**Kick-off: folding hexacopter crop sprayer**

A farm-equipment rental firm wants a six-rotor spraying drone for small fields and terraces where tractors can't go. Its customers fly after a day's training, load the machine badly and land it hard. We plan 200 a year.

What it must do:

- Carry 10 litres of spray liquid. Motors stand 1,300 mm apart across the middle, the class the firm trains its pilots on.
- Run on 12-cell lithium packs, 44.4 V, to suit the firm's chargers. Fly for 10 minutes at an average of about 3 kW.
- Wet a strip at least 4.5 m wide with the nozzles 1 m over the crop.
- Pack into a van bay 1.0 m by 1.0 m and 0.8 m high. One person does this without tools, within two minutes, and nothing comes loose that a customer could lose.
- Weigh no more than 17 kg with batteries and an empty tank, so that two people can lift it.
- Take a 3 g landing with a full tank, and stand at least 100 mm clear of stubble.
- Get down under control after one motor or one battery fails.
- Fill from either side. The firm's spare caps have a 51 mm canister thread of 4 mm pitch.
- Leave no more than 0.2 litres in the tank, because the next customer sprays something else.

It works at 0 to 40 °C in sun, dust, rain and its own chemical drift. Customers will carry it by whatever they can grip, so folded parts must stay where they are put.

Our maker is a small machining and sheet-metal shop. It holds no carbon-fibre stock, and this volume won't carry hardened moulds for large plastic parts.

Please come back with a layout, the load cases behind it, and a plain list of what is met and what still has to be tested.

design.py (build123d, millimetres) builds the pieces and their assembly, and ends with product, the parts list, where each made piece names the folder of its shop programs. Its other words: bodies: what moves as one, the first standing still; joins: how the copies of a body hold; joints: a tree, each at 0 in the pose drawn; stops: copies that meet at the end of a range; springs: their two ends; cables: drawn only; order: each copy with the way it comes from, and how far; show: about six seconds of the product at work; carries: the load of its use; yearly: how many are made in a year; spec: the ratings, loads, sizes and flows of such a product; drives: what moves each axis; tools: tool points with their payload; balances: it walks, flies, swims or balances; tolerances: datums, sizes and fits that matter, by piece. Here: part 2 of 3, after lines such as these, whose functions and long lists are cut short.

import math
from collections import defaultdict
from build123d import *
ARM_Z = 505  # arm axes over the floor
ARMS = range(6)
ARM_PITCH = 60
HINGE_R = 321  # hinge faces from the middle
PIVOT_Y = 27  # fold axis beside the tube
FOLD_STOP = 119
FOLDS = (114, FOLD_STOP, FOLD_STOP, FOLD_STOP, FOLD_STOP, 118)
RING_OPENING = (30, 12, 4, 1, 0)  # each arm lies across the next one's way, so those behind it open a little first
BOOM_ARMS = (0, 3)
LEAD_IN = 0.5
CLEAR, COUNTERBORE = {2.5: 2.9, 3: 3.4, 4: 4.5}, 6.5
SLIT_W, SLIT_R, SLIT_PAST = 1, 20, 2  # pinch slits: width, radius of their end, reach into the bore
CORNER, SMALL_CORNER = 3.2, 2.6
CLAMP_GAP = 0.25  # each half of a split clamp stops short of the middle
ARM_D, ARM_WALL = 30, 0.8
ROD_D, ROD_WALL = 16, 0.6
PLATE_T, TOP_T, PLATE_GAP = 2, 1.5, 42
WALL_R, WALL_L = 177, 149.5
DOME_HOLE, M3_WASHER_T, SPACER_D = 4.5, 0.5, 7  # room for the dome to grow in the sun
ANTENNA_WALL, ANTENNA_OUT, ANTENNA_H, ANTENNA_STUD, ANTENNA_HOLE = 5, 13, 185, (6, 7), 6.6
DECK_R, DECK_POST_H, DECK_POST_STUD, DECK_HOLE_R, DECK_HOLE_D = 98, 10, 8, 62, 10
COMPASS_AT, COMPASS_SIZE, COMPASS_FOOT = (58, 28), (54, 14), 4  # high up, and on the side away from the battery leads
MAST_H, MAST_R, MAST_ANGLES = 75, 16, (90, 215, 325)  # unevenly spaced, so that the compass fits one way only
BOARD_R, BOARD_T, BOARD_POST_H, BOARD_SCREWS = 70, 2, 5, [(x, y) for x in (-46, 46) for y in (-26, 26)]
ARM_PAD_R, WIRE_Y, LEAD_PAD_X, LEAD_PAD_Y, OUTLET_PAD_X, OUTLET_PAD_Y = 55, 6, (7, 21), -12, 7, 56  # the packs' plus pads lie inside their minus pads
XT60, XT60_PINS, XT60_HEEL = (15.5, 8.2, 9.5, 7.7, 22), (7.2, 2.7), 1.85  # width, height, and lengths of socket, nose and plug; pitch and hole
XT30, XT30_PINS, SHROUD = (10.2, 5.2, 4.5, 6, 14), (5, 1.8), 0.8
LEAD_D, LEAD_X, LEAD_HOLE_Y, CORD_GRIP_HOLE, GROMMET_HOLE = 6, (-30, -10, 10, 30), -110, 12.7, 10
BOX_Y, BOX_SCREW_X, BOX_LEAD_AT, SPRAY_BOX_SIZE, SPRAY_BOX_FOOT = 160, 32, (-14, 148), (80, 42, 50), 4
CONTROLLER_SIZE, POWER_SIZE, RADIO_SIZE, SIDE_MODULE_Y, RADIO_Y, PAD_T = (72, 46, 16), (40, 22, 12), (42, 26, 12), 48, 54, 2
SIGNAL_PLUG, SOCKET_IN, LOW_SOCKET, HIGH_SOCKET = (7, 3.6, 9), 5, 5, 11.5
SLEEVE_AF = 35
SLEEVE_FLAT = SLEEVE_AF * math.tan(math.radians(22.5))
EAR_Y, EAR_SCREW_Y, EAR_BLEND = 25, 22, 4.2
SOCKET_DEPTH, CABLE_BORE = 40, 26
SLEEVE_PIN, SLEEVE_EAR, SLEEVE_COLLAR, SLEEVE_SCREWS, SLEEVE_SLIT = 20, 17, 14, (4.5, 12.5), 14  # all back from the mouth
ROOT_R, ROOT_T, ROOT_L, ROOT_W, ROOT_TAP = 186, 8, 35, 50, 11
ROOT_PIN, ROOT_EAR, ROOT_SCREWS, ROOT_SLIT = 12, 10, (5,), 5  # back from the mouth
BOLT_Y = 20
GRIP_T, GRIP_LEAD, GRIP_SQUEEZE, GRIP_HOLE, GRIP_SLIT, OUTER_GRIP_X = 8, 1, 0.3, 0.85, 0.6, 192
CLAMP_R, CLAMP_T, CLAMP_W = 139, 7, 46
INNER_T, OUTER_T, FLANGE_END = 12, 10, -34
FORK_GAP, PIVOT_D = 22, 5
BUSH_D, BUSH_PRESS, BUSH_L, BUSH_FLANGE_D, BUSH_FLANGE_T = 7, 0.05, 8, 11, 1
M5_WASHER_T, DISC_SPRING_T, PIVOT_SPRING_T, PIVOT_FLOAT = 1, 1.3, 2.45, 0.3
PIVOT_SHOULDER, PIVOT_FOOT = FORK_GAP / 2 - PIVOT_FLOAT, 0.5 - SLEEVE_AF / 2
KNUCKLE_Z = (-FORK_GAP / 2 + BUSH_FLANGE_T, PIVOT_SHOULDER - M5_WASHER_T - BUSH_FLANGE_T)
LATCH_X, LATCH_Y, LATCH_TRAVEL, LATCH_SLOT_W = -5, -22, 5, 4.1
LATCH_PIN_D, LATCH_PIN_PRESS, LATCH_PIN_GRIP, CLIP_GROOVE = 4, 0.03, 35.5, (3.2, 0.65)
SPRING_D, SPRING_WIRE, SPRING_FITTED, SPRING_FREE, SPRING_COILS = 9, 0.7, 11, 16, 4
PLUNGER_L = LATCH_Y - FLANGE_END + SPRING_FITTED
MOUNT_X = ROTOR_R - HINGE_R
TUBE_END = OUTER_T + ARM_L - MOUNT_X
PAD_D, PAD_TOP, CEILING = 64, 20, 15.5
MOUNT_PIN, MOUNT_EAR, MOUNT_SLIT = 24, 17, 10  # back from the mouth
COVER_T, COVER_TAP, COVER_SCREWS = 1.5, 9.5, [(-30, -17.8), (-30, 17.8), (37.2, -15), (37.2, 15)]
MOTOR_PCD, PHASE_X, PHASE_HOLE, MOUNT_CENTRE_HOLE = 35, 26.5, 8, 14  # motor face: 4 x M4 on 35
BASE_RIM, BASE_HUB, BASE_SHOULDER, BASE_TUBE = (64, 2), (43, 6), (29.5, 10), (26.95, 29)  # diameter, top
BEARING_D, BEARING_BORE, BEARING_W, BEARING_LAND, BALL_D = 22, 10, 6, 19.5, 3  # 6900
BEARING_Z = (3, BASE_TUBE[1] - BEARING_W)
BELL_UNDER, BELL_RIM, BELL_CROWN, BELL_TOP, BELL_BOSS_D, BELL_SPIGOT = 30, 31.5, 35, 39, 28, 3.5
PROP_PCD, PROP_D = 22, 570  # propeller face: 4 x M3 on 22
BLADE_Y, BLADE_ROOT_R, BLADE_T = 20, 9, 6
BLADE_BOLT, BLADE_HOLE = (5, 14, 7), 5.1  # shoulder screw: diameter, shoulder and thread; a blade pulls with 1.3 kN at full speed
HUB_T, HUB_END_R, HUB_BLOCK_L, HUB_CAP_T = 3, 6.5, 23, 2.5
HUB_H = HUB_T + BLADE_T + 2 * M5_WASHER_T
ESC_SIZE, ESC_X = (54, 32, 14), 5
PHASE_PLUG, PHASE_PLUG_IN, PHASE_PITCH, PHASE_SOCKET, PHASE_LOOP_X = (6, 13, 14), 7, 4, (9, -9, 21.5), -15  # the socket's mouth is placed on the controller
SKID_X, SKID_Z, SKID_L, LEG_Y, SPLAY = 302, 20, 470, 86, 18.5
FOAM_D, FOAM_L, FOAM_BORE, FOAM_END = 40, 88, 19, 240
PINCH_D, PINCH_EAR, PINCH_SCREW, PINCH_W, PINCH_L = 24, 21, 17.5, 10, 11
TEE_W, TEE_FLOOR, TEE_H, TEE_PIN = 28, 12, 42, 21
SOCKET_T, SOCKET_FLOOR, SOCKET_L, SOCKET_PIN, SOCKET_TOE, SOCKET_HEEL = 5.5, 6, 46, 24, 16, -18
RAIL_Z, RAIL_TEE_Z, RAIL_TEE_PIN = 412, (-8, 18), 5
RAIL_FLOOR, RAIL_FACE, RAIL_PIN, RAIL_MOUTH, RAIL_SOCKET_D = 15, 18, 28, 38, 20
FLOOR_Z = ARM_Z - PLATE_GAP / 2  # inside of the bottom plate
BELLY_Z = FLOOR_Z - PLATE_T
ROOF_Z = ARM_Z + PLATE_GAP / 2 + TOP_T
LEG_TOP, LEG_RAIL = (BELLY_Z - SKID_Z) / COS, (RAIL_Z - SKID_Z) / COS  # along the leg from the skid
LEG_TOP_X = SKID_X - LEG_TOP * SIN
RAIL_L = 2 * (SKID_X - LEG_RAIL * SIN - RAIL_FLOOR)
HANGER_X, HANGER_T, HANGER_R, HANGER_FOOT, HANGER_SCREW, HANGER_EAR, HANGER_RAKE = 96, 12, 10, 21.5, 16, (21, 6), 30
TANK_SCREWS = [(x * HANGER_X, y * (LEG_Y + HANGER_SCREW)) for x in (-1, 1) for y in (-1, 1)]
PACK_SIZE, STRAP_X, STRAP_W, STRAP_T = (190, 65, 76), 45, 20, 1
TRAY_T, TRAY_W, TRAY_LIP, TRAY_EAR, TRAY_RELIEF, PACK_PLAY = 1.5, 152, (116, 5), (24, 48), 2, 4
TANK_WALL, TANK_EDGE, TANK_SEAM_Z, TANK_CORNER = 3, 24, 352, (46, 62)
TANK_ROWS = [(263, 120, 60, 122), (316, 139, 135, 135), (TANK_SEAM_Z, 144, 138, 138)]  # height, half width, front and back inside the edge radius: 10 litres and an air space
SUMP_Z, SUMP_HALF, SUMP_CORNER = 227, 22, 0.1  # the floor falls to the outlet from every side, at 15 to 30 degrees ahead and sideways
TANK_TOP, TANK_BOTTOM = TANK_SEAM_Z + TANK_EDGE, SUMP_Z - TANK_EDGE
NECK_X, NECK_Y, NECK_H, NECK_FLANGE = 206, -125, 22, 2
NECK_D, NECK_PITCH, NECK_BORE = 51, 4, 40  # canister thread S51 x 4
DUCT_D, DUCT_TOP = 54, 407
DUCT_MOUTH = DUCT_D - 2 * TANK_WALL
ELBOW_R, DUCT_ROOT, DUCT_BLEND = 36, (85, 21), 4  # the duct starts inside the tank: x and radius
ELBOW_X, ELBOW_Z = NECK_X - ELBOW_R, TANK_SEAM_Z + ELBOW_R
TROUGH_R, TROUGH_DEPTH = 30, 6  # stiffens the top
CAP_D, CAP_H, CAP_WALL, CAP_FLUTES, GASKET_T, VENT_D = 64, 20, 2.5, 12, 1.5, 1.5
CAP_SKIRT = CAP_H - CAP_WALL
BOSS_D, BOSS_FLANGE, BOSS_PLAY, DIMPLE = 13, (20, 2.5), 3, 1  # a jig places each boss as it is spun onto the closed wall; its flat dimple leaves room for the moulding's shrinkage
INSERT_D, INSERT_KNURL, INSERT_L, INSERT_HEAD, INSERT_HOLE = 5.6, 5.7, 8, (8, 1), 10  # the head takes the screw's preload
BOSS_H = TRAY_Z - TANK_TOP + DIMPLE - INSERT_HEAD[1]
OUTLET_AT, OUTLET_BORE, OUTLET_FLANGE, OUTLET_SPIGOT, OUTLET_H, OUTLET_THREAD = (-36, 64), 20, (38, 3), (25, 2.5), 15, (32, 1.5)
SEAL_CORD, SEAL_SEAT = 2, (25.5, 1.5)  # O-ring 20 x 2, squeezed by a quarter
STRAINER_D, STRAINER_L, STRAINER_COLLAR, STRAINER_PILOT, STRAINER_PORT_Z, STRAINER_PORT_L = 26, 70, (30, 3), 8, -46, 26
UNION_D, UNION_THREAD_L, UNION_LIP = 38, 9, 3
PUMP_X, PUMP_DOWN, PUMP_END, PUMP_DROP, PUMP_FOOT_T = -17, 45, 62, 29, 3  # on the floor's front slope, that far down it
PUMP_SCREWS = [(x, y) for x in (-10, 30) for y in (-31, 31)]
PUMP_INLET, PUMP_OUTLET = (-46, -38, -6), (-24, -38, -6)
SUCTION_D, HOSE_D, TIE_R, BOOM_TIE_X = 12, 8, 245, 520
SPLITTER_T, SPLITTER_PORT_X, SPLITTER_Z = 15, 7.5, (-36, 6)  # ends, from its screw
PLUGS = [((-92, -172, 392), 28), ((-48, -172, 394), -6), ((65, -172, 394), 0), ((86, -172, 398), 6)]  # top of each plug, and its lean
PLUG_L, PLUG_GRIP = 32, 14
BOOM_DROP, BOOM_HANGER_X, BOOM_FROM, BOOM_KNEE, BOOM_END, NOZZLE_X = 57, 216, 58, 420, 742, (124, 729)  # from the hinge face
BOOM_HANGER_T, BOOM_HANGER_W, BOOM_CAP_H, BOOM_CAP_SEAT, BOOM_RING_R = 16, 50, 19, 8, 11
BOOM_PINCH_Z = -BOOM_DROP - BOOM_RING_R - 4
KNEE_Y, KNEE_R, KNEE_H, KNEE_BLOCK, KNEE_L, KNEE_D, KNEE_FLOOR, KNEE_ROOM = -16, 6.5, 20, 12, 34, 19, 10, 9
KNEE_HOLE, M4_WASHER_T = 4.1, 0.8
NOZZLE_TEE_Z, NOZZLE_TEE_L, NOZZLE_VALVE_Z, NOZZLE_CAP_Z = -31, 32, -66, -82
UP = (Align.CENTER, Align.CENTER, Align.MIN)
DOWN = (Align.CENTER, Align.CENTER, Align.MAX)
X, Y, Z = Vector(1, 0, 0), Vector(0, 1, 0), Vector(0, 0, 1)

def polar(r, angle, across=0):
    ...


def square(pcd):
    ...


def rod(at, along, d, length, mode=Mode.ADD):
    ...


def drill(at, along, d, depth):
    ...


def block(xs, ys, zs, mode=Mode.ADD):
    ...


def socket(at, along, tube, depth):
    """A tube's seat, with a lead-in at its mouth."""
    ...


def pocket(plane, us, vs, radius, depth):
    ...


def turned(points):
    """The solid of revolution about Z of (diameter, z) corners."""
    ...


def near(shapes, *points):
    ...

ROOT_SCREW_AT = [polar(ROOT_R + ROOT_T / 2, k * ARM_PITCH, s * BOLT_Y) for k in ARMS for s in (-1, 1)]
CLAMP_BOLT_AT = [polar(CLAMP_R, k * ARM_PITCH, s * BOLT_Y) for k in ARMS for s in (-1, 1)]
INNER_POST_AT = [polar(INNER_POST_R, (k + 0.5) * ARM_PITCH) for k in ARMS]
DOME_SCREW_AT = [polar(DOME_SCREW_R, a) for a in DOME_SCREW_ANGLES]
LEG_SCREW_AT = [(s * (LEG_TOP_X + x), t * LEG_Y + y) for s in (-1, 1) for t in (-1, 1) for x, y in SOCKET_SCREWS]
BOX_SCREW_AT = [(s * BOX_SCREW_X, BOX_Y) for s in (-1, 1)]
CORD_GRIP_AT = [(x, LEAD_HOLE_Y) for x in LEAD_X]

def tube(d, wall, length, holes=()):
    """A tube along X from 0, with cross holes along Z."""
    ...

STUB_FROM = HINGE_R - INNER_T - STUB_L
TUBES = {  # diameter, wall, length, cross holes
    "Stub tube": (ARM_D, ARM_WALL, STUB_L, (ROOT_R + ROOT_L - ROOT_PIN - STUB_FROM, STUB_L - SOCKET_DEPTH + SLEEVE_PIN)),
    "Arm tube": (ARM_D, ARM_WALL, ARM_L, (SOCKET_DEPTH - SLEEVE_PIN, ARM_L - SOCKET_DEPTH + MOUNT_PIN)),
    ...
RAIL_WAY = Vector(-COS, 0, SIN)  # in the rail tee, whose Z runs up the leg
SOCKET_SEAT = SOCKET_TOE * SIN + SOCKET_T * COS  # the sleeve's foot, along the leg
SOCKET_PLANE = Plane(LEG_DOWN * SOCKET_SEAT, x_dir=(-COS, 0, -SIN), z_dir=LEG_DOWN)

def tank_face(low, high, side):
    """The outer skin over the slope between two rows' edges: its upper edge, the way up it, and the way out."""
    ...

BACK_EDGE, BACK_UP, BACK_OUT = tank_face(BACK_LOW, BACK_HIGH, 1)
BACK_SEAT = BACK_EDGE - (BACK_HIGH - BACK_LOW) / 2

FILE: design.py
SLOPE_EDGE, SLOPE_UP, SLOPE_OUT = tank_face(Vector(PUMP_X, OUTLET_AT[1] - SUMP_HALF, SUMP_Z), Vector(PUMP_X, -TANK_ROWS[0][2], TANK_ROWS[0][0]), -1)
PUMP_SEAT = Plane(SLOPE_EDGE - SLOPE_UP * PUMP_DOWN - SLOPE_OUT * DIMPLE, x_dir=-X, z_dir=-SLOPE_OUT)
DIMPLES = [Plane((x, y, TANK_TOP - DIMPLE)) for x, y in TANK_SCREWS] + [Plane(PUMP_SEAT.from_local_coords(at), z_dir=SLOPE_OUT) for at in PUMP_SCREWS]
BOSS_SEATS = DIMPLES + [Plane(BACK_SEAT, z_dir=BACK_OUT)]


def tank_row(z, a, front, back, at=(0, 0), corner=1):
    cx, cy = (corner * size for size in TANK_CORNER)
    with BuildSketch(Plane((*at, z))) as row:
        Polygon((a, cy - front), (a, back - cy), (a - cx, back), (cx - a, back), (-a, back - cy), (-a, cy - front), (cx - a, -front), (a - cx, -front), align=None)
    return row.sketch


def tank_body(skin):
    """The tank as a solid, that far under its outer skin: a faceted hopper over a sump, and two ducts that rise to the filler necks."""
    with BuildPart() as body:
        loft([tank_row(SUMP_Z, SUMP_HALF, SUMP_HALF, SUMP_HALF, OUTLET_AT, SUMP_CORNER), *[tank_row(*row) for row in TANK_ROWS]], ruled=True)
        offset(amount=TANK_EDGE - skin, kind=Kind.ARC)
        drill((-NECK_X, 0, TANK_TOP - TROUGH_DEPTH + TROUGH_R), X, 2 * (TROUGH_R + skin), 2 * NECK_X)
        for s in (-1, 1):
            knee = Plane((s * ELBOW_X, NECK_Y, TANK_SEAM_Z), x_dir=-Z, z_dir=-s * X)
            with Locations(knee):
                Cone(DUCT_D / 2 - skin, DUCT_ROOT[1] - skin, ELBOW_X - DUCT_ROOT[0], align=UP)
            fillet(body.edges(Select.NEW), DUCT_BLEND + skin)
            with BuildSketch(knee) as bore:
                Circle(DUCT_D / 2 - skin)
            revolve(bore.sketch, Axis((s * ELBOW_X, NECK_Y, ELBOW_Z), -s * Y), 90)
            rod((s * NECK_X, NECK_Y, ELBOW_Z), Z, DUCT_D - 2 * skin, DUCT_TOP - ELBOW_Z - skin)
        floor = (BOSS_FLANGE[0] + BOSS_PLAY + skin) / 2
        with Locations(*[seat.offset(-skin) for seat in DIMPLES]):
            Cone(floor, floor + 2 * DIMPLE, 2 * DIMPLE, align=UP, mode=Mode.SUBTRACT)
    return body.part


def make_tank():
    """Filled with water and checked for leaks once its fittings are on."""
    with BuildPart() as tank:
        add(tank_body(0))
        add(tank_body(TANK_WALL), mode=Mode.SUBTRACT)
        for s in (-1, 1):
            drill((s * NECK_X, NECK_Y, DUCT_TOP), -Z, DUCT_MOUTH, TANK_WALL)
        drill((*OUTLET_AT, TANK_BOTTOM), Z, OUTLET_SPIGOT[0], 2 * TANK_WALL)
    return tank.part


def boss_corners():
    return [(0, 0), (BOSS_FLANGE[0], 0), BOSS_FLANGE, (BOSS_D, BOSS_FLANGE[1]), (BOSS_D, BOSS_H), (0, BOSS_H)]


def make_tank_boss():
    with BuildPart() as boss:
        turned(boss_corners())
        drill((0, 0, BOSS_H), -Z, INSERT_D, INSERT_HOLE)
    return boss.part


def outlet_corners():
    """Spun into the sump's floor; its thread takes the strainer's union nut."""
    (d, pitch), (seat, depth), fit, low = OUTLET_THREAD, SEAL_SEAT, OUTLET_SPIGOT[0] - 0.1, -OUTLET_SPIGOT[1]
    root, relief = d - 1.5 * pitch, OUTLET_FLANGE[1] + 2 * pitch
    return [(OUTLET_BORE, low), (fit - 2 * LEAD_IN, low), (fit, low + LEAD_IN), (fit, 0), (OUTLET_FLANGE[0], 0), OUTLET_FLANGE, (root, OUTLET_FLANGE[1]), (root, relief), (d, relief),
            (d, OUTLET_H - 1), (d - 2, OUTLET_H), (seat, OUTLET_H), (seat, OUTLET_H - depth), (OUTLET_BORE, OUTLET_H - depth)]


def make_outlet_boss():
    with BuildPart() as boss:
        turned(outlet_corners())
    return boss.part


def neck_corners():
    """A filler neck for an S51 x 4 canister cap; its flange is welded onto the duct's end, where z is 0."""
    fit, relief, root = DUCT_MOUTH - 0.1, NECK_FLANGE + 1.5 * NECK_PITCH, NECK_D - 1.3 * NECK_PITCH  # the cap's buttress thread runs in a deeper 60 degree groove
    return [(NECK_BORE, -TANK_WALL), (fit - 2 * LEAD_IN, -TANK_WALL), (fit, LEAD_IN - TANK_WALL), (fit, 0), (DUCT_D, 0), (DUCT_D, NECK_FLANGE), (root, NECK_FLANGE), (root, relief),
            (NECK_D, relief), (NECK_D, NECK_H - 2), (NECK_D - 4, NECK_H), (NECK_BORE, NECK_H)]


def make_filler_neck():
    with BuildPart() as neck:
        turned(neck_corners())
    return neck.part


def make_cap_gasket():
    return make_ring(NECK_BORE, NECK_D - 0.4, GASKET_T)


# ================================================================ boom
def make_inner_boom():
    return tube(*TUBES["Inner boom"])


def make_outer_boom():
    return tube(*TUBES["Outer boom"])


def make_boom_hanger():
    w, ring, end = BOOM_HANGER_W / 2, BOOM_RING_R, -BOOM_DROP - PINCH_EAR + 2
    with BuildPart() as hanger:
        with BuildSketch(Plane.YZ) as outline:
            side = [(w, -CLAMP_GAP), (w, -12), (ring, -24), (ring, -BOOM_DROP - 5), (PINCH_W / 2, -BOOM_DROP - ring), (PINCH_W / 2, end)]
            Polygon(*[(-y, z) for y, z in side], *side[::-1], align=None)
            fillet([v for v in outline.vertices() if abs(v.Y + 24) < 0.01], 8)
            with Locations((0, -32)):
                SlotOverall(24, 14, rotation=90, mode=Mode.SUBTRACT)
            Circle(ARM_D / 2, mode=Mode.SUBTRACT)
        extrude(amount=BOOM_HANGER_T / 2, both=True)
        socket((BOOM_HANGER_T / 2, 0, -BOOM_DROP), -X, ROD_D, BOOM_HANGER_T)
        block((-BOOM_HANGER_T, BOOM_HANGER_T), (-SLIT_W / 2, SLIT_W / 2), (end, -BOOM_DROP), Mode.SUBTRACT)
        drill((0, 0, BOOM_PINCH_Z), Y, CLEAR[3], w)
        drill((0, 0, BOOM_PINCH_Z), -Y, 3, w)
        for y in (-BOLT_Y, BOLT_Y):
            drill((0, y, 0), -Z, 3, ROOT_TAP)
    return hanger.part


def make_boom_cap():
    w = BOOM_HANGER_W / 2
    with BuildPart() as cap:
        with BuildSketch(Plane.YZ):
            Polygon((-w, CLAMP_GAP), (w, CLAMP_GAP), (w, BOOM_CAP_SEAT + 1), (9, BOOM_CAP_H), (-9, BOOM_CAP_H), (-w, BOOM_CAP_SEAT + 1), align=None)
            Circle(ARM_D / 2, mode=Mode.SUBTRACT)
        extrude(amount=BOOM_HANGER_T / 2, both=True)
        for y in (-BOLT_Y, BOLT_Y):
            drill((0, y, 0), Z, CLEAR[3], BOOM_CAP_H)
            drill((0, y, BOOM_CAP_SEAT), Z, COUNTERBORE, BOOM_CAP_H)
    return cap.part


def make_boom_knuckle():
    """Half of the boom's friction knee."""
    half = KNEE_H / 2
    with BuildPart() as knuckle:
        with BuildSketch() as plan:
            Polygon((0, KNEE_Y), (0, half), (-KNEE_BLOCK, half), (-KNEE_BLOCK, KNEE_Y), align=None)
            with Locations((0, KNEE_Y)):
                Circle(KNEE_R)
            fillet(near(plan.vertices(), (0, KNEE_Y + KNEE_R), (-KNEE_R, KNEE_Y)), SMALL_CORNER)
        extrude(amount=half, both=True)
        rod((-KNEE_BLOCK, 0, 0), -X, KNEE_D, KNEE_L - KNEE_BLOCK)
        drill((0, KNEE_Y, -M4_WASHER_T / 2), Z, 2 * KNEE_ROOM, KNEE_H)
        drill((0, KNEE_Y, -half), Z, KNEE_HOLE, KNEE_H)
        socket((-KNEE_L, 0, 0), X, ROD_D, KNEE_L - KNEE_FLOOR)
    return knuckle.part


# ================================================================ bought parts, to their catalogue sizes
def make_ring(bore, outside, length):
    with BuildPart() as ring:
        Cylinder(outside / 2, length, align=UP)
        Hole(bore / 2, 2 * length)
    return ring.part


def make_screw(standard, d, length):
    cap = standard == "ISO4762"
    head_d, head_h, key = {2.5: (4.5, 2.5, 2), 3: (5.5, 3, 2.5), 4: (7, 4, 3)}[d] if cap else {2.5: (4.7, 1.5, 1.5), 3: (5.7, 1.65, 2), 4: (7.6, 2.2, 2.5)}[d]
    with BuildPart() as screw:
        crown = [(head_d, 0.9 * head_h), (0.9 * head_d, head_h)] if cap else [(head_d, 0.15 * head_h), (0.9 * head_d, 0.4 * head_h), (0.5 * head_d, head_h)]
        turned([(0, -length), (0.76 * d, -length), (d, 0.12 * d - length), (d, 0), (head_d, 0), *crown, (0, head_h)])
        with BuildSketch(Plane.XY.offset(head_h)):
            RegularPolygon(key / 2, 6, major_radius=False)
        extrude(amount=-0.55 * head_h, mode=Mode.SUBTRACT)
    return screw.part


def make_lock_nut(d):
    flats, hexagon, height = {3: (5.5, 2.4, 4), 4: (7, 3.2, 5)}[d]
    with BuildPart() as nut:
        with BuildSketch():
            RegularPolygon(flats / 2, 6, major_radius=False)
        extrude(amount=hexagon)
        Cylinder(0.47 * flats, height, align=UP)
        Hole(d / 2, 2 * height)
    return nut.part


def make_hex_nut(d, flats, height):
    with BuildPart() as nut:
        with BuildSketch():
            RegularPolygon(flats / 2, 6, major_radius=False)
            Circle(d / 2, mode=Mode.SUBTRACT)
        extrude(amount=height)
    return nut.part


def make_bearing_ring(bore, outside, balls):
    """One ring of a 6900."""
    with BuildPart() as ring:
        add(make_ring(bore, outside, BEARING_W))
        with Locations((0, 0, BEARING_W / 2)):
            Torus((BEARING_BORE + BEARING_D) / 4, BALL_D / 2 + (0 if balls else 0.02), mode=Mode.ADD if balls else Mode.SUBTRACT)
    return ring.part


def make_deck_post():
    with BuildPart() as post:
        add(make_hex_nut(3, 5.5, DECK_POST_H))
        rod((0, 0, -DECK_POST_STUD), Z, 3, DECK_POST_H)
    return post.part


def make_spring_pin(d, length):
    """A coiled pin, as its hole squeezes it."""
    fitted, edge = d + BUSH_PRESS, d / 5
    with BuildPart() as pin:
        turned([(d / 2, 0), (d - 0.4, 0), (fitted, edge), (fitted, length - edge), (d - 0.4, length), (d / 2, length)])
    return pin.part


def make_latch_pin():
    (root, width), d, grip = CLIP_GROOVE, LATCH_PIN_D, -LATCH_PIN_GRIP
    with BuildPart() as pin:
        turned([(0, grip - 2), (d - 0.8, grip - 2), (d, grip - 1.6), (d, grip - width), (root, grip - width), (root, grip), (d, grip), (d, 0), (6.5, 0), (6.5, 1.2), (0, 1.2)])
    return pin.part


def make_e_clip():
    with BuildPart() as clip:
        with BuildSketch():
            Circle(3.5)
            Circle(CLIP_GROOVE[0] / 2, mode=Mode.SUBTRACT)
            Rectangle(4, 2.7, align=(Align.MIN, Align.CENTER), mode=Mode.SUBTRACT)
        extrude(amount=CLIP_GROOVE[1] - 0.05)
    return clip.part


def make_blade_bolt():
    d, shoulder, length = BLADE_BOLT
    with BuildPart() as bolt:
        turned([(0, -shoulder - length), (3, -shoulder - length), (4, LEAD_IN - shoulder - length), (4, -shoulder), (d, -shoulder), (d, 0), (9, 0), (9, 3.6), (8.2, 4), (0, 4)])
        with BuildSketch(Plane.XY.offset(4)):
            RegularPolygon(1.5, 6, major_radius=False)
        extrude(amount=-2.4, mode=Mode.SUBTRACT)
    return bolt.part


def make_outlet_seal():
    with BuildPart() as seal:
        Torus((OUTLET_BORE + SEAL_CORD) / 2, SEAL_CORD / 2)
    return seal.part


def make_snap_bush(bore, hole, grip, head, nose):
    """A slit nylon bush whose barb snaps through a wall."""
    with BuildPart() as bush:
        turned([(bore, -head), (1.2 * hole, -head), (1.2 * hole, 0), (hole, 0), (hole, grip), (hole + 1, grip), (hole + 1, grip + 0.6), (hole - 0.4, grip + nose), (bore, grip + nose)])
        for size in ((2 * hole, 1), (1, 2 * hole)):
            Box(*size, grip + nose, align=UP, mode=Mode.SUBTRACT)
    return bush.part


def make_antenna():
    """A whip with an elbow; its stud points along -X from the wall's outer face."""
    with BuildPart() as antenna:
        rod((0, 0, 0), -X, *ANTENNA_STUD)
        rod((0, 0, 0), X, 10, ANTENNA_OUT + 5)
        with Locations((ANTENNA_OUT, 0, 0)):
            Cone(4.5, 3, ANTENNA_H, align=UP)
        fillet(antenna.edges().sort_by(Axis.Z)[-1], 2)
    return antenna.part


def make_bush():
    with BuildPart() as bush:
        turned([(PIVOT_D + 0.04, BUSH_FLANGE_T - BUSH_L), (BUSH_D + BUSH_PRESS, BUSH_FLANGE_T - BUSH_L), (BUSH_D + BUSH_PRESS, 0), (BUSH_FLANGE_D, 0), (BUSH_FLANGE_D, BUSH_FLANGE_T), (PIVOT_D + 0.04, BUSH_FLANGE_T)])
    return bush.part


def make_insert():
    with BuildPart() as insert:
        turned([(4, -INSERT_L), (INSERT_KNURL, -INSERT_L), (INSERT_KNURL, 0), (INSERT_HEAD[0], 0), INSERT_HEAD, (4, INSERT_HEAD[1])])
    return insert.part


def make_grommet(bore):
    with BuildPart() as grommet:
        turned([(bore, -1), (GROMMET_HOLE + 1, -1), (GROMMET_HOLE + 1.5, 0), (GROMMET_HOLE, 0), (GROMMET_HOLE, PLATE_T), (GROMMET_HOLE + 4, PLATE_T), (GROMMET_HOLE + 4, PLATE_T + 1.5), (bore, PLATE_T + 1.5)])
    return grommet.part


def make_module(length, width, height):
    """A cased module on z = 0."""
    with BuildPart() as case:
        Box(length, width, height, align=UP)
        fillet(case.edges().filter_by(Axis.Z), 3)
        chamfer(case.edges().group_by(Axis.Z)[-1], 1)
    return case.part


PHASE_MOUTH = Plane(PHASE_SOCKET, x_dir=-Y, z_dir=-X)


def make_phase_plug(grip):
    with BuildPart() as plug:
        with BuildSketch(Plane.XY.offset(-PHASE_PLUG_IN)) as section:
            Rectangle(PHASE_PLUG[0] + grip, PHASE_PLUG[1])
            chamfer(section.vertices().group_by(Axis.Y)[-1], 2)  # key
        extrude(amount=PHASE_PLUG[2])
    return plug.part


def make_speed_controller():
    with BuildPart() as controller:
        add(make_module(*ESC_SIZE))
        with Locations(PHASE_MOUTH):
            Box(PHASE_PLUG[0] + 2, PHASE_PLUG[1] + 2, PHASE_PLUG_IN + 5, align=DOWN)
            add(make_phase_plug(0), mode=Mode.SUBTRACT)
    return controller.part


def xt_section(size, wall, z):
    """The keyed section of an XT connector, that far inside its shroud: the corners at the minus pole are cut off."""
    with BuildSketch(Plane.XY.offset(z)) as section:
        Rectangle(size[0] - 2 * wall, size[1] - 2 * wall)
        chamfer(section.vertices().group_by(Axis.X)[0], size[1] / 3 - wall / 2)
    return section.sketch


def make_xt_socket(size, pins, heel=0):
    """Its nose points along Z. With a heel it lies on the board, and its pins are bent down that far from its back"""
    (pitch, hole), way, length = pins, -Y if heel else -Z, BOARD_T + 1 + (size[1] / 2 if heel else 0)
    with BuildPart() as connector:
        Box(*size[:3], align=UP)
        extrude(xt_section(size, SHROUD, size[2]), amount=size[3])
        for s in (-1, 1):
            rod((s * pitch / 2, 0, heel), way, hole - 0.2, length)
    return connector.part


def make_xt_plug(size):
    with BuildPart() as plug:
        extrude(xt_section(size, 0, size[2]), amount=size[4])
        extrude(xt_section(size, SHROUD + BUSH_PRESS / 2, size[2]), amount=size[3], mode=Mode.SUBTRACT)
    return plug.part


def controller_sockets():
    """The mouth of each socket, facing out."""
    a, b, top = CONTROLLER_SIZE[0] / 2, CONTROLLER_SIZE[1] / 2, CONTROLLER_SIZE[2]
    arms = [((a, 0), X), ((a - 8, b), Y), ((8 - a, b), Y), ((-a, 0), -X), ((8 - a, -b), -Y), ((a - 8, -b), -Y)]
    sides = {**{f"arm {k + 1}": ((*at, HIGH_SOCKET), out) for k, (at, out) in enumerate(arms)}, "spray": ((a - 17, b, HIGH_SOCKET), Y), "power": ((0, b, LOW_SOCKET), Y), "radio": ((0, -b, LOW_SOCKET), -Y)}
    return {**{name: Plane(at, x_dir=Z.cross(out), z_dir=out) for name, (at, out) in sides.items()}, "satellite": Plane((a - 8, b - 12, top))}


SOCKETS = controller_sockets()


def make_signal_plug(grip):
    width, thickness, length = SIGNAL_PLUG[0] + grip, *SIGNAL_PLUG[1:]
    with BuildPart() as plug:
        block((-width / 2, width / 2), (-thickness / 2, thickness / 2), (-SOCKET_IN, length - SOCKET_IN))
        block((1, 2.2), (0, thickness / 2 + 0.8), (-SOCKET_IN, 0))  # key
    return plug.part


def make_flight_controller():
    with BuildPart() as controller:
        add(make_module(*CONTROLLER_SIZE))
        with Locations(*SOCKETS.values()):
            add(make_signal_plug(0), mode=Mode.SUBTRACT)
    return controller.part


def make_satellite_receiver():
    with BuildPart() as puck:
        Cylinder(COMPASS_SIZE[0] / 2, COMPASS_SIZE[1], align=UP)
        fillet(puck.edges().sort_by(Axis.Z)[-1], 6)
        with Locations([(*polar(MAST_R, a), COMPASS_SIZE[1]) for a in MAST_ANGLES]):
            CounterBoreHole(CLEAR[3] / 2, COUNTERBORE / 2, COMPASS_SIZE[1] - COMPASS_FOOT)
    return puck.part


def make_spray_box():
    length, width, height = SPRAY_BOX_SIZE
    with BuildPart() as box:
        with Locations((0, 0, -SPRAY_BOX_FOOT)):
            Box(length, width, height, align=DOWN)
        fillet(box.edges().filter_by(Axis.Y), 4)
        pocket(Plane.XZ.offset(-width / 2), (8 - length / 2, length / 2 - 8), (-SPRAY_BOX_FOOT - 7, 3 - height), 3, 1)
        for x in (-BOX_SCREW_X, BOX_SCREW_X):
            rod((x, 0, 0), -Z, 8, SPRAY_BOX_FOOT)
            drill((x, 0, 0), -Z, 3, 9)
    return box.part


def make_battery():
    with BuildPart() as pack:
        Box(*PACK_SIZE, align=UP)
        fillet(pack.edges().filter_by(Axis.X), 4)
    return pack.part


def make_strap():
    width, height = 2 * PACK_SIZE[1], PACK_SIZE[2] + TRAY_T
    with BuildPart() as strap:
        with BuildSketch(Plane.YZ) as loop:
            Rectangle(width, height, align=(Align.CENTER, Align.MIN))
            fillet(loop.vertices().group_by(Axis.Y)[-1], 4)
            inside = loop.face()
            offset(amount=STRAP_T)
            add(inside, mode=Mode.SUBTRACT)
        extrude(amount=STRAP_W / 2, both=True)
    return strap.part


def make_pin_plug(d, pin, nose):
    """A bullet plug whose pin stands in its shroud; its lead enters at z = 0."""
    with BuildPart() as plug:
        floor, bore = PLUG_GRIP - PLUG_L, nose + 0.2
        turned([(0, 2 - PLUG_L), (pin, 2 - PLUG_L), (pin, floor), (bore, floor), (bore, -PLUG_L), (d, -PLUG_L), (d, -7), (7.5, 0), (0, 0)])
    return plug.part


def make_socket_plug(d, pin, nose):
    """Its mate, with the socket in an insulated nose."""
    with BuildPart() as plug:
        floor = PLUG_GRIP - PLUG_L
        turned([(0, floor), (pin, floor), (pin, -PLUG_L), (nose, -PLUG_L), (nose, floor), (d, floor), (d, -7), (7.5, 0), (0, 0)])
    return plug.part


def make_hose_tie(tube_d):
    """A cable tie round a tube and the hose under it."""
    with BuildPart() as tie:
        with BuildSketch(Plane.YZ):
            big, small, drop = tube_d / 2, HOSE_D / 2, (tube_d + HOSE_D) / 2
            touch = -math.degrees(math.asin((big - small) / drop))
            (bx, by), (sx, sy) = polar(big, touch), polar(small, touch)
            with BuildLine():
                ThreePointArc((bx, by), (0, big), (-bx, by))
                ThreePointArc((sx, sy - drop), (0, -drop - small), (-sx, sy - drop))
                for s in (-1, 1):
                    Line((s * bx, by), (s * sx, sy - drop))
            inside = make_face()
            offset(amount=1)
            add(inside, mode=Mode.SUBTRACT)
        extrude(amount=1.8, both=True)
    return tie.part


def make_stopper(shank_d, shank_l, head_d, head_t):
    with BuildPart() as stopper:
        turned([(0, -shank_l), (shank_d - 1, -shank_l), (shank_d, 1 - shank_l), (shank_d, 0), (head_d, 0), (head_d, head_t - 1), (head_d - 2, head_t), (0, head_t)])
    return stopper.part


def make_pump_case():  # 123 x 76 x 52
    with BuildPart() as pump:
        rod((PUMP_END, 0, 0), -X, 46, 72)
        block((-10, 1 - PUMP_END), (-24, 24), (-23, PUMP_DROP - PUMP_FOOT_T))
        fillet(pump.edges().filter_by(Axis.X).filter_by(lambda e: e.center().X < -10), 8)
        block((-18, 38), (-38, 38), (PUMP_DROP - PUMP_FOOT_T, PUMP_DROP))
        block((-10, 30), (-10, 10), (15, PUMP_DROP))
        for at, d in ((PUMP_INLET, SUCTION_D), (PUMP_OUTLET, HOSE_D)):
            rod(at, Y, d + 5, 18)
            drill(at, Y, d, 12)
        drill((PUMP_END, 0, 0), -X, 6.05, 96)
        with Locations(PUMP_SCREWS):
            Hole(CLEAR[4] / 2, 2 * PUMP_DROP)
    return pump.part


def make_pump_rotor():
    with BuildPart() as rotor:
        rod((PUMP_END - 0.1, 0, 0), -X, 6, 95.8)
    return rotor.part


def make_filler_cap():
    with BuildPart() as cap:
        with BuildSketch(Plane.XY.offset(-CAP_SKIRT)) as rim:
            RegularPolygon(CAP_D / 2, CAP_FLUTES)
            fillet(rim.vertices(), 12)
        extrude(amount=CAP_H, taper=1.5)
        fillet(cap.edges().group_by(Axis.Z)[-1], 2)
        drill((0, 0, 0), -Z, NECK_D, CAP_SKIRT)
        drill((0, 0, 0), Z, VENT_D, CAP_WALL)  # breather
    return cap.part


def make_strainer():
    """It turns freely under its nut until that is tight. A valve in its head shuts when the bowl is unscrewed"""
    (collar, thick), pilot = STRAINER_COLLAR, OUTLET_BORE - 0.2
    with BuildPart() as strainer:
        turned([(0, -STRAINER_L), (14, -STRAINER_L), (STRAINER_D, 6 - STRAINER_L), (STRAINER_D, -thick), (collar, -thick), (collar, 0), (pilot, 0), (pilot, STRAINER_PILOT - 1), (pilot - 2, STRAINER_PILOT), (0, STRAINER_PILOT)])
        rod((0, 0, STRAINER_PORT_Z), X, SUCTION_D + 5, STRAINER_PORT_L)
        drill((0, 0, STRAINER_PILOT), -Z, 13, STRAINER_L - 6)
        drill((0, 0, STRAINER_PORT_Z), X, SUCTION_D, STRAINER_PORT_L)
    return strainer.part


def make_union_nut():
    seat = -STRAINER_COLLAR[1]
    with BuildPart() as nut:
        with BuildSketch(Plane.XY.offset(seat - UNION_LIP)):
            RegularPolygon(UNION_D / 2, CAP_FLUTES, major_radius=False)
            Circle((STRAINER_D + 0.4) / 2, mode=Mode.SUBTRACT)
        extrude(amount=UNION_LIP - seat + UNION_THREAD_L)
        drill((0, 0, seat), Z, OUTLET_THREAD[0], UNION_D)
    return nut.part

def make_splitter():
    with BuildPart() as splitter:
        low, high = SPLITTER_Z
        rod((0, 0, low), Z, 14, 24)
        with BuildSketch(Plane.XY.offset(high)):
            SlotOverall(2 * SPLITTER_PORT_X + SPLITTER_T, SPLITTER_T)
        extrude(amount=-22)
        drill((0, 0, low), Z, HOSE_D, 28)
        drill((-SPLITTER_PORT_X, 0, -10), X, 6, 2 * SPLITTER_PORT_X)
        for x in (-SPLITTER_PORT_X, SPLITTER_PORT_X):
            drill((x, 0, high), -Z, HOSE_D, 20)
        drill((0, -SPLITTER_T, 0), Y, 4.3, 2 * SPLITTER_T)
    return splitter.part


def make_nozzle_body():
    with BuildPart() as nozzle:
        rod((-9, 0, 0), X, 25, 18)
        block((-7, 7), (-4, 4), (10, 19))
        rod((0, 0, -9), -Z, 15, -NOZZLE_CAP_Z - 9)
        rod((-NOZZLE_TEE_L, 0, NOZZLE_TEE_Z), X, 13, 2 * NOZZLE_TEE_L)
        rod((0, 0, NOZZLE_VALVE_Z), -X, 14, 24)
        rod((-22, 0, NOZZLE_VALVE_Z), -X, 27, 26)  # anti-drip valve
        drill((-9, 0, 0), X, ROD_D, 18)
        drill((-NOZZLE_TEE_L, 0, NOZZLE_TEE_Z), X, HOSE_D, 2 * NOZZLE_TEE_L)
        drill((0, 0, NOZZLE_TEE_Z), -Z, 6, -NOZZLE_CAP_Z)
    return nozzle.part


def make_nozzle_tip():
    with BuildPart() as tip:
        turned([(1, -24), (8, -24), (11, -19), (19, -17), (23, -13), (23, 0), (6, 0), (6, -18)])
    return tip.part


# ================================================================ layout: every copy's place, body, joins and step of assembly
places, bodies = defaultdict(list), defaultdict(list, frame=[])
joins, order, joints, stops, springs, drives, cables = [], [], [], [], [], [], []


def point(frame, *at):
    return [round(v, 3) for v in (frame * Pos(*at)).position]


def way(frame, direction):
    return [round(v, 5) for v in ((frame * Pos(Vector(direction).normalized())).position - frame.position)]


def copy(piece, place, body="frame"):
    places[piece].append(place)
    bodies[body].append(name := f"{piece}-{len(places[piece])}")
    return name


def put(steps, piece, where, comes=Z, body="frame", travel=60, join=None, **words):
    """Places one copy or several in a step; they come from `comes`, in their own axes. join: (other copy, kind)."""
    spots = where if isinstance(where, list) else [where]
    names = [copy(piece, spot, body) for spot in spots]
    steps.append({"put": names, **({} if "path" in words else {"from": way(spots[0], comes), "travel": travel}), **words})
    joins.extend([name, *join] for name in names if join)
    return names if isinstance(where, list) else names[0]


def group(name):
    order.append({"group": name, "steps": (steps := [])})
    return steps


def put_group(steps, name, direction, travel):
    steps.append({"put": ["@" + name], "from": list(direction), "travel": travel})


def on(frame, spots, z, flip=False):
    return [frame * Pos(x, y, z) * Rot(180 * flip, 0, 0) for x, y in spots]


def pin_sleeve(steps, frame, name, tube_name, mouth, back, side, screws, pin, body):
    """The cross pin and the pinch screws of an arm sleeve."""
    put(steps, "Sleeve pin", frame * Pos(mouth + back * pin, 0, -SLEEVE_AF / 2), body=body, join=(name, "press"))
    put(steps, "Pinch screw", on(frame, [(mouth + back * x, side * EAR_SCREW_Y) for x in screws], SLEEVE_FLAT / 2), body=body)
    joins.append([name, tube_name, "clamp"])


def pin_ring(steps, frame, name, leg, screw, pin):
    """The cross pin and the pinch screw of a leg sleeve."""
    put(steps, "Leg pin", frame * Pos(0, -PINCH_D / 2, pin) * Rot(-90, 0, 0), travel=30, join=(name, "press"))
    put(steps, "Ring screw", frame * Pos(PINCH_SCREW, PINCH_W / 2, screw) * Rot(-90, 0, 0), travel=30)
    joins.append([name, leg, "clamp"])


def spring_nut(steps, stack, height, seat, body):
    """Disc springs and the lock nut that sets a friction joint."""
    put(steps, stack, seat, body=body, travel=20)
    put(steps, "M4 lock nut", seat * Pos(0, 0, height), body=body, travel=20)


def run(frame, *stations, body="frame"):
    """A stretch of cable on one body; each station is a point and the way the cable runs there."""
    return [[body, point(frame, *at), way(frame, to)] for at, to in stations]


def coil(frame, at, start, end, turns, body):
    """A stretch that winds along a tube from a place in its section."""
    quarters = 4 * turns
    rise = (end - start) / (quarters + 2)
    winding = [((start + (n + 1) * rise, y, z), (2 * rise / math.pi, -z, y)) for n in range(1, quarters) for y, z in [polar(at[0], 90 * n, at[1])]]
    return run(frame, ((start, *at), X), *winding, ((end, *at), X), body=body)


def cable(d, finish, *runs):
    cables.append({"d": d, "finish": finish, "through": sum(runs, [])})


WORLD = Location()
ARM = [Rot(0, 0, k * ARM_PITCH) * Pos(0, 0, ARM_Z) for k in ARMS]
FACE = [arm * Pos(HINGE_R, 0, 0) for arm in ARM]
OUTER = [face * Pos(0, PIVOT_Y, 0) * Rot(0, 0, fold) * Pos(0, -PIVOT_Y, 0) for face, fold in zip(FACE, FOLDS)]
MOUNT = [outer * Pos(MOUNT_X, 0, 0) for outer in OUTER]
MOTOR = [mount * Pos(0, 0, PAD_TOP) for mount in MOUNT]
BOOM = {k: OUTER[k] * Pos(0, 0, -BOOM_DROP) for k in BOOM_ARMS}
BOOM_TIP = {k: BOOM[k] * Pos(BOOM_KNEE, KNEE_Y, 0) * Rot(0, 0, 180) * Pos(-BOOM_KNEE, -KNEE_Y, 0) for k in BOOM_ARMS}
ESC = [mount * Pos(ESC_X, 0, -SLEEVE_AF / 2) for mount in MOUNT]
PUMP = PUMP_SEAT.location * Pos(0, 0, -BOSS_H - INSERT_HEAD[1] - PUMP_DROP)
STRAINER = Pos(*OUTLET_AT, TANK_BOTTOM - OUTLET_H)
SPLITTER = Plane(BACK_SEAT + BACK_OUT * (BOSS_H + INSERT_HEAD[1] + SPLITTER_T / 2), x_dir=X, z_dir=BACK_UP).location
PLUG = [Pos(at) * Rot(0, lean, 0) for at, lean in PLUGS]
WALL = [arm * Rot(0, 0, ARM_PITCH / 2) * Pos(WALL_R, 0, 0) for arm in ARM]
BOARD_Z = FLOOR_Z + BOARD_POST_H
ARM_SOCKET = [arm * Plane((ARM_PAD_R - XT60_HEEL, 0, BOARD_Z + BOARD_T + XT60[1] / 2 - ARM_Z), x_dir=Y, z_dir=X).location for arm in ARM]
SPRAY_SOCKET, MODULE_SOCKET = (Pos(s * OUTLET_PAD_X, OUTLET_PAD_Y, BOARD_Z + BOARD_T) for s in (-1, 1))
DECK_Z = ROOF_Z + DECK_POST_H + PLATE_T
CONTROLLER_Z = DECK_Z + PAD_T
RED, SLEEVED, PALE = "#e0383c rubber", "black rubber", "#e9e2b4 plastic"
OPEN = {f"fold {k + 1}": -FOLDS[k] for k in ARMS}
LATCHED = {f"latch {k + 1}": 0 for k in ARMS}


def lay_motor(k):
    arm, rotor, frame = f"arm {k + 1}", f"rotor {k + 1}", MOTOR[k]
    steps = group(f"bell {k + 1}")
    bell = put(steps, "Bell", frame, body=rotor)
    ring = put(steps, "Magnet ring", frame, -Z, rotor, join=(bell, "press"))  # pressed on with retaining compound
    put(steps, "Motor shaft", frame, Z, rotor, join=(bell, "press"))  # the three are then balanced to G 2.5 with putty under the spokes
    steps = group(f"motor {k + 1}")
    base = put(steps, "Motor base", frame, body=arm)
    for z, comes in zip(BEARING_Z, (-Z, Z)):  # pressed in with retaining compound, which holds them when the base is hot
        put(steps, "Bearing outer ring", frame * Pos(0, 0, z), comes, arm, join=(base, "press"))
        steps[-1]["put"].append(copy("Bearing inner ring", frame * Pos(0, 0, z), rotor))
    put(steps, "Wave spring", frame * Pos(0, 0, BASE_TUBE[1]), Z, rotor)
    stator = put(steps, "Stator", frame * Pos(0, 0, BASE_SHOULDER[1]), Z, arm, join=(base, "glue"))
    put_group(steps, f"bell {k + 1}", Z, 60)
    put(steps, "Shaft washer", frame * Pos(0, 0, BEARING_Z[0] - 1), -Z, rotor)
    put(steps, "Shaft screw", frame * Pos(0, 0, BEARING_Z[0] - 1) * Rot(180, 0, 0), Z, rotor)  # carries the thrust and no torque
    joints.append({"name": rotor, "type": "hinge", "on": arm, "moves": rotor, "at": point(frame, 0, 0, 0), "axis": [0, 0, (-1) ** k], "after": OPEN | LATCHED})
    # 170 rpm/V gives 0.056 N m an ampere: 25 A for good, 40 A at full thrust of 85 N
    drives.append({"joint": rotor, "by": [stator, ring], "rated": 1.4, "peak": 2.2, "speed": 6000 * 6, "brake": False})


def lay_arm(k):
    arm, latch, fold = f"arm {k + 1}", f"latch {k + 1}", f"fold {k + 1}"
    face, outer, mount = FACE[k], OUTER[k], MOUNT[k]
    lay_motor(k)
    steps = group(f"controller {k + 1}")
    cover = put(steps, "Mount cover", mount * Pos(0, 0, -SLEEVE_AF / 2 - COVER_T), body=arm)
    esc = put(steps, "Speed controller", ESC[k], Z, arm, join=(cover, "glue"))  # by heat-conducting tape: the cover is its heat sink
    put(steps, "Phase plug", ESC[k] * PHASE_MOUTH.location, Z, arm, travel=15, join=(esc, "press"))
    steps = group(f"outer arm {k + 1}")
    hinge = put(steps, "Outer hinge", outer, body=arm)
    bushes = [put(steps, "Pivot bush", outer * Pos(0, PIVOT_Y, z) * Rot(turn, 0, 0), Z, arm, join=(hinge, "press")) for z, turn in zip(KNUCKLE_Z, (180, 0))]
    washer = put(steps, "M5 washer", outer * Pos(0, PIVOT_Y, PIVOT_SHOULDER - M5_WASHER_T), travel=20)  # a smear of grease keeps it on the bush
    arm_tube = put(steps, "Arm tube", outer * Pos(OUTER_T, 0, 0), X, arm)
    pin_sleeve(steps, outer, hinge, arm_tube, OUTER_T + SOCKET_DEPTH, -1, 1, SLEEVE_SCREWS, SLEEVE_PIN, arm)
    put(steps, "Lead grip", outer * Plane.YZ.offset(OUTER_GRIP_X).location, Z, arm, travel=120, join=(arm_tube, "press"))
    box = put(steps, "Motor mount", mount, X, arm)
    pin_sleeve(steps, mount, box, arm_tube, TUBE_END - SOCKET_DEPTH, 1, -1, SLEEVE_SCREWS, MOUNT_PIN, arm)
    put(steps, "Phase bush", mount * Pos(PHASE_X, 0, CEILING), -Z, arm, join=(box, "snap"))
    put_group(steps, f"motor {k + 1}", Z, 60)
    put(steps, "Motor screw", on(mount, square(MOTOR_PCD), CEILING, True), Z, arm)
    put_group(steps, f"controller {k + 1}", -Z, 60)
    put(steps, "Cover screw", on(mount, COVER_SCREWS, -SLEEVE_AF / 2 - COVER_T, True), Z, arm)

    steps = group(arm)
    inner = put(steps, "Inner hinge", face)
    plunger_at = face * Pos(LATCH_X, LATCH_Y, 0) * Rot(90, 0, 0) * Rot(0, 0, 90)
    spring = put(steps, "Latch spring", plunger_at * Pos(0, 0, PLUNGER_L - SPRING_FITTED))
    plunger = put(steps, "Latch plunger", plunger_at, Z, latch)
    pin = put(steps, "Latch pin", face * Pos(LATCH_X, LATCH_Y, LATCH_PIN_GRIP / 2), Z, latch, join=(plunger, "press"))
    put(steps, "Latch clip", face * Pos(LATCH_X, LATCH_Y, 0.05 - LATCH_PIN_GRIP / 2 - CLIP_GROOVE[1]), -X, latch, travel=10, join=(pin, "snap"))
    stub = put(steps, "Stub tube", ARM[k] * Pos(STUB_FROM, 0, 0), -X)
    pin_sleeve(steps, face, inner, stub, -INNER_T - SOCKET_DEPTH, 1, 1, SLEEVE_SCREWS, SLEEVE_PIN, "frame")
    put(steps, "Lead grip", ARM[k] * Plane.YZ.offset(STUB_FROM).location, -Z, join=(stub, "press"))
    root_at = ARM[k] * Pos(ROOT_R, 0, 0)
    root = put(steps, "Root socket", root_at, -X, travel=110)
    pin_sleeve(steps, root_at, root, stub, ROOT_L, -1, -1, ROOT_SCREWS, ROOT_PIN, "frame")
    put_group(steps, f"outer arm {k + 1}", way(face, (1, 1, 0)), 60)
    pivot = face * Pos(0, PIVOT_Y, 0)
    put(steps, "Pivot pin", pivot)
    spring_nut(steps, "Pivot springs", PIVOT_SPRING_T, pivot * Pos(0, 0, -SLEEVE_AF / 2) * Rot(180, 0, 0), "frame")

    ring = {f"fold {(k - n) % 6 + 1}": FOLD_STOP - FOLDS[k - n] - angle for n, angle in enumerate(RING_OPENING, 1)}
    joints.append({"name": fold, "type": "hinge", "on": "frame", "moves": arm, "at": point(face, 0, PIVOT_Y, 0), "axis": [0, 0, 1], "range": [-FOLDS[k], FOLD_STOP - FOLDS[k]],
                   "after": {latch: LATCH_TRAVEL, **ring}, "holds_by": [washer, bushes[1]]})
    joints.append({"name": latch, "type": "slide", "on": "frame", "moves": latch, "at": point(face, LATCH_X, LATCH_Y, 0), "axis": way(face, Y), "range": [0, LATCH_TRAVEL]})
    stops.extend({"joint": fold, "at": at, "between": [hinge, inner]} for at in (-FOLDS[k], FOLD_STOP - FOLDS[k]))
    stops.extend({"joint": latch, "at": at, "between": [pin, inner]} for at in (0, LATCH_TRAVEL))
    springs.append({"copy": spring, "from": ["frame", point(plunger_at, 0, 0, PLUNGER_L - SPRING_FITTED)], "to": [latch, point(plunger_at, 0, 0, PLUNGER_L)]})
    return stub


def lay_propeller(k, main):
    rotor, frame = f"rotor {k + 1}", MOTOR[k] * Pos(0, 0, BELL_TOP)
    steps = group(f"propeller {k + 1}")
    hub = put(steps, "Propeller hub", frame, body=rotor)
    pivots = [(0, BLADE_Y), (0, -BLADE_Y)]
    put(steps, "Blade bolt", on(frame, pivots, 0, True), Z, rotor)
    put(steps, "Blade washer", on(frame, pivots, HUB_T), Z, rotor)
    names = [f"blade {k + 1}{letter}" for letter in "ab"]
    blade_at = {name: frame * Pos(*at, HUB_T + M5_WASHER_T + BLADE_T / 2) * Rot(0, 0, 180) for at, name in zip(pivots, names)}
    blades = {name: put(steps, ("Anticlockwise blade", "Clockwise blade")[k % 2], blade_at[name], Z, name) for name in (names if k % 2 else reversed(names))}  # the lower edge first
    washers = put(steps, "Blade washer", on(frame, pivots, HUB_H - M5_WASHER_T), Z, rotor)
    put(steps, "Propeller cap", frame * Pos(0, 0, HUB_H), Z, rotor)
    put(steps, "M5 washer", on(frame, pivots, HUB_H + HUB_CAP_T), Z, rotor)
    put(steps, "M4 lock nut", on(frame, pivots, HUB_H + HUB_CAP_T + M5_WASHER_T), Z, rotor)
    put_group(main, f"propeller {k + 1}", Z, 60)
    put(main, "Propeller screw", on(frame, square(PROP_PCD), HUB_H + HUB_CAP_T), Z, rotor)
    for at, name, washer, turn in zip(pivots, names, washers, (-1, 1)):
        blade = blades[name]
        joints.append({"name": name, "type": "hinge", "on": rotor, "moves": name, "at": point(frame, *at, 0), "axis": [0, 0, turn], "range": [0, 180], "after": OPEN | LATCHED, "holds_by": [washer, blade]})
        stops.extend({"joint": name, "at": angle, "between": [blade, hub]} for angle in (0, 180))


def lay_boom(k, main):
    arm, tip, boom, folded = f"arm {k + 1}", f"boom {k + 1}", BOOM[k], BOOM_TIP[k]
    hanger_at = OUTER[k] * Pos(BOOM_HANGER_X, 0, 0)

    def nozzle(steps, frame, body, tube_name, comes):
        name = put(steps, "Nozzle body", frame, comes, body, travel=100, join=(tube_name, "clamp"))
        steps[-1]["put"].append(copy("Nozzle tip", frame * Pos(0, 0, NOZZLE_CAP_Z), body))
        return name

    steps = group(f"boom tip {k + 1}")
    outer_knuckle = put(steps, "Boom knuckle", folded * Pos(BOOM_KNEE, 0, 0) * Rot(0, 180, 0), body=tip)
    outer_tube = put(steps, "Outer boom", folded * Pos(BOOM_KNEE + KNEE_FLOOR, 0, 0), X, tip, join=(outer_knuckle, "glue"))
    last = nozzle(steps, folded * Pos(NOZZLE_X[1], 0, 0), tip, outer_tube, X)
    put(steps, "Port plug", folded * Pos(NOZZLE_X[1] + NOZZLE_TEE_L, 0, NOZZLE_TEE_Z) * Rot(0, 90, 0), Z, tip, travel=20, join=(last, "press"))  # the port's collet holds it
    put(steps, "Tube plug", folded * Pos(BOOM_END, 0, 0) * Rot(0, 90, 0), Z, tip, travel=20, join=(outer_tube, "press"))
    steps = group(tip)
    knuckle = put(steps, "Boom knuckle", boom * Pos(BOOM_KNEE, 0, 0), body=arm)
    inner_tube = put(steps, "Inner boom", boom * Pos(BOOM_FROM, 0, 0), -X, arm, join=(knuckle, "glue"))
    hanger = put(steps, "Boom hanger", hanger_at, -X, arm, travel=200, join=(inner_tube, "clamp"))
    put(steps, "Ring screw", hanger_at * Pos(0, PINCH_W / 2, BOOM_PINCH_Z) * Rot(-90, 0, 0), Z, arm)
    nozzle(steps, boom * Pos(NOZZLE_X[0], 0, 0), arm, inner_tube, -X)
    put(steps, "Tube plug", boom * Pos(BOOM_FROM, 0, 0) * Rot(0, -90, 0), Z, arm, travel=20, join=(inner_tube, "press"))
    knee = boom * Pos(BOOM_KNEE, KNEE_Y, 0)
    washer = put(steps, "Knee washer", knee * Pos(0, 0, -M4_WASHER_T / 2), Z, arm)
    put_group(steps, f"boom tip {k + 1}", way(boom, -Y), 80)
    under = knee * Pos(0, 0, -KNEE_H / 2 - M4_WASHER_T)
    put(steps, "Knee washer", under, -Z, arm)
    put(steps, "Knee bolt", under * Rot(180, 0, 0), Z, arm)
    spring_nut(steps, "Disc springs", DISC_SPRING_T, knee * Pos(0, 0, KNEE_H / 2), arm)  # set to 1.2 N m, against 0.3 from the wind
    put_group(main, tip, -Z, 120)
    put(main, "Boom cap", hanger_at, Z, arm, join=(f"Arm tube-{k + 1}", "clamp"))
    put(main, "Pinch screw", on(hanger_at, [(0, -BOLT_Y), (0, BOLT_Y)], BOOM_CAP_SEAT), Z, arm)
    joins.append([hanger, f"Arm tube-{k + 1}", "clamp"])
    put(main, "Hose tie", ARM[k] * Pos(TIE_R, 0, 0), in_place="tied", join=(f"Stub tube-{k + 1}", "tie"))
    put(main, "Boom tie", folded * Pos(BOOM_TIE_X, 0, 0), body=tip, in_place="tied", join=(outer_tube, "tie"))
    joints.append({"name": tip, "type": "hinge", "on": arm, "moves": tip, "at": point(knee, 0, 0, 0), "axis": [0, 0, 1], "range": [0, 180], "after": OPEN | LATCHED, "holds_by": [washer, outer_knuckle]})
    stops.extend({"joint": tip, "at": angle, "between": [outer_knuckle, knuckle]} for angle in (0, 180))


def lay_body(main):
    plate = put(main, "Bottom plate", Pos(0, 0, BELLY_Z))
    put(main, "Grommet", Pos(*BOX_LEAD_AT, BELLY_Z), join=(plate, "snap"))
    put(main, "Cord grip", on(WORLD, CORD_GRIP_AT, BELLY_Z), -Z, join=(plate, "snap"))
    put(main, "Leg socket", [Rot(0, 0, turn) * Pos(LEG_TOP_X, y, BELLY_Z) for turn in (0, 180) for y in (-LEG_Y, LEG_Y)], -Z)
    put(main, "M4 button screw", on(WORLD, LEG_SCREW_AT, FLOOR_Z))
    put(main, "Standoff", on(WORLD, INNER_POST_AT + DOME_SCREW_AT, FLOOR_Z))
    put(main, "M3 button screw", on(WORLD, INNER_POST_AT + DOME_SCREW_AT, BELLY_Z, True))
    steps = group("board")  # with its four battery leads soldered in on the bench, and those joints varnished too
    board = put(steps, "Distribution board", Pos(0, 0, BOARD_Z))
    arm_sockets = [put(steps, "Arm socket", at, Y, travel=20, join=(board, "solder")) for at in ARM_SOCKET]
    outlets = put(steps, "Outlet socket", [SPRAY_SOCKET, MODULE_SOCKET], travel=20, join=(board, "solder"))
    put(main, "Board screw", on(WORLD, BOARD_SCREWS, BELLY_Z, True))  # screws and bolts go in first, as pilots for what is stacked on them
    put(main, "Board post", on(WORLD, BOARD_SCREWS, FLOOR_Z))
    put_group(main, "board", Z, 60)
    put(main, "M3 nylon washer", on(WORLD, BOARD_SCREWS, BOARD_Z + BOARD_T))
    put(main, "M3 lock nut", on(WORLD, BOARD_SCREWS, BOARD_Z + BOARD_T + M3_WASHER_T))
    put(main, "Clamp bolt", on(WORLD, CLAMP_BOLT_AT, BELLY_Z, True))
    lower = put(main, "Root clamp", [arm * Pos(CLAMP_R, 0, 0) * Rot(180, 0, 0) for arm in ARM], -Z)
    stubs = [lay_arm(k) for k in ARMS]
    for k in (0, *ARMS[:0:-1]):  # clockwise: each motor comes down over the next arm's hooks
        put_group(main, f"arm {k + 1}", way(ARM[k], Z), 120)
        put(main, "Arm plug", ARM_SOCKET[k], travel=15, join=(arm_sockets[k], "press"))
    for at, outlet in zip((SPRAY_SOCKET, MODULE_SOCKET), outlets):
        put(main, "Outlet plug", at, travel=15, join=(outlet, "press"))
    put(main, "M3 button screw", on(WORLD, ROOT_SCREW_AT, BELLY_Z, True))
    upper = put(main, "Root clamp", [arm * Pos(CLAMP_R, 0, 0) for arm in ARM])
    joins.extend([half, stub, "clamp"] for halves in (lower, upper) for half, stub in zip(halves, stubs))
    upright, whip = Pos(-PLATE_T / 2, 0, 0) * Rot(90, 90, 0), WALL[ANTENNA_WALL] * Pos(PLATE_T / 2, 0, 0)
    put(main, "Side wall", [WALL[k] * upright for k in ARMS if k != ANTENNA_WALL], Y)
    steps = group("antenna wall")
    put(steps, "Antenna wall", WALL[ANTENNA_WALL] * upright)
    put(steps, "Antenna", whip, X, travel=20)
    put(steps, "Antenna nut", whip * Pos(-PLATE_T, 0, 0) * Rot(0, -90, 0), travel=20)
    put_group(main, "antenna wall", Z, 60)
    put(main, "Spray controller", Pos(0, BOX_Y, BELLY_Z), -Z)
    put(main, "M3 button screw", on(WORLD, BOX_SCREW_AT, FLOOR_Z))
    put(main, "Top plate", Pos(0, 0, ROOF_Z - TOP_T))
    put(main, "M3 button screw", on(WORLD, ROOT_SCREW_AT, ROOF_Z))
    put(main, "M3 lock nut", on(WORLD, CLAMP_BOLT_AT, ROOF_Z))


def lay_gear(main):
    legs = [Rot(0, 0, turn) * Pos(SKID_X, y, SKID_Z) * Rot(0, -SPLAY, 0) for turn in (0, 180) for y in (-LEG_Y, LEG_Y)]
    names = {}

    def leg(n):
        names[n] = put(main, "Leg", legs[n] * Pos(0, 0, TEE_FLOOR) * Rot(0, -90, 0) * Rot(90, 0, 0), -X, travel=120)
        pin_ring(main, places["Leg socket"][n] * SOCKET_PLANE.location, f"Leg socket-{n + 1}", names[n], SOCKET_L - SOCKET_SEAT - PINCH_L / 2, SOCKET_PIN - SOCKET_SEAT)

    for right, left, y in ((0, 3, -LEG_Y), (1, 2, LEG_Y)):
        steps = group(f"rail {right + 1}")
        rail = put(steps, "Rail", Pos(-RAIL_L / 2, y, RAIL_Z) * Rot(90, 0, 0))
        for x in (-HANGER_X, HANGER_X):
            frame = Pos(x, y, RAIL_Z) * Rot(0, 0, 180 * (y < 0))
            hanger = put(steps, "Tank hanger", frame, X * (x * y), travel=100, join=(rail, "glue"))
            put(steps, "Rail pin", frame * Pos(0, -HANGER_R, 0) * Rot(-90, 0, 0), travel=30, join=(hanger, "press"))
        tees = {}
        for n in (right, left):
            frame = legs[n] * Pos(0, 0, LEG_RAIL)
            tees[n] = put(steps, "Rail tee", frame, -RAIL_WAY, join=(rail, "glue"))
            put(steps, "Rail pin", frame * Pos(RAIL_WAY * RAIL_PIN - Y * RAIL_SOCKET_D / 2) * Rot(-90, 0, 0), travel=30, join=(tees[n], "press"))
        leg(right)
        put_group(main, f"rail {right + 1}", way(legs[right], -Z), 450)
        leg(left)
        for n in (right, left):
            pin_ring(main, legs[n] * Pos(0, 0, LEG_RAIL), tees[n], names[n], RAIL_TEE_PIN, RAIL_TEE_PIN)
    for pair in ((0, 1), (2, 3)):
        for n in pair:
            pin_ring(main, legs[n], put(main, "Skid tee", legs[n], -Z), names[n], TEE_H - PINCH_L / 2, TEE_PIN)
        along = legs[pair[0]] * Pos(0, LEG_Y, 0) * Rot(0, 90, 0) * Rot(0, 0, 90)
        skid = put(main, "Skid", along * Pos(-SKID_L / 2, 0, 0), X, travel=SKID_L)
        flank = PINCH_D / 2 + 0.3
        put(main, "Skid bolt", [legs[n] * Pos(flank, 0, 0) * Rot(0, 90, 0) for n in pair])
        put(main, "M3 lock nut", [legs[n] * Pos(-flank, 0, 0) * Rot(0, -90, 0) for n in pair], travel=20)
        for turn in (0, 180):
            put(main, "Skid sleeve", along * Rot(0, 0, turn) * Pos(FOAM_END - FOAM_L, 0, 0), X, travel=100, join=(skid, "press"))
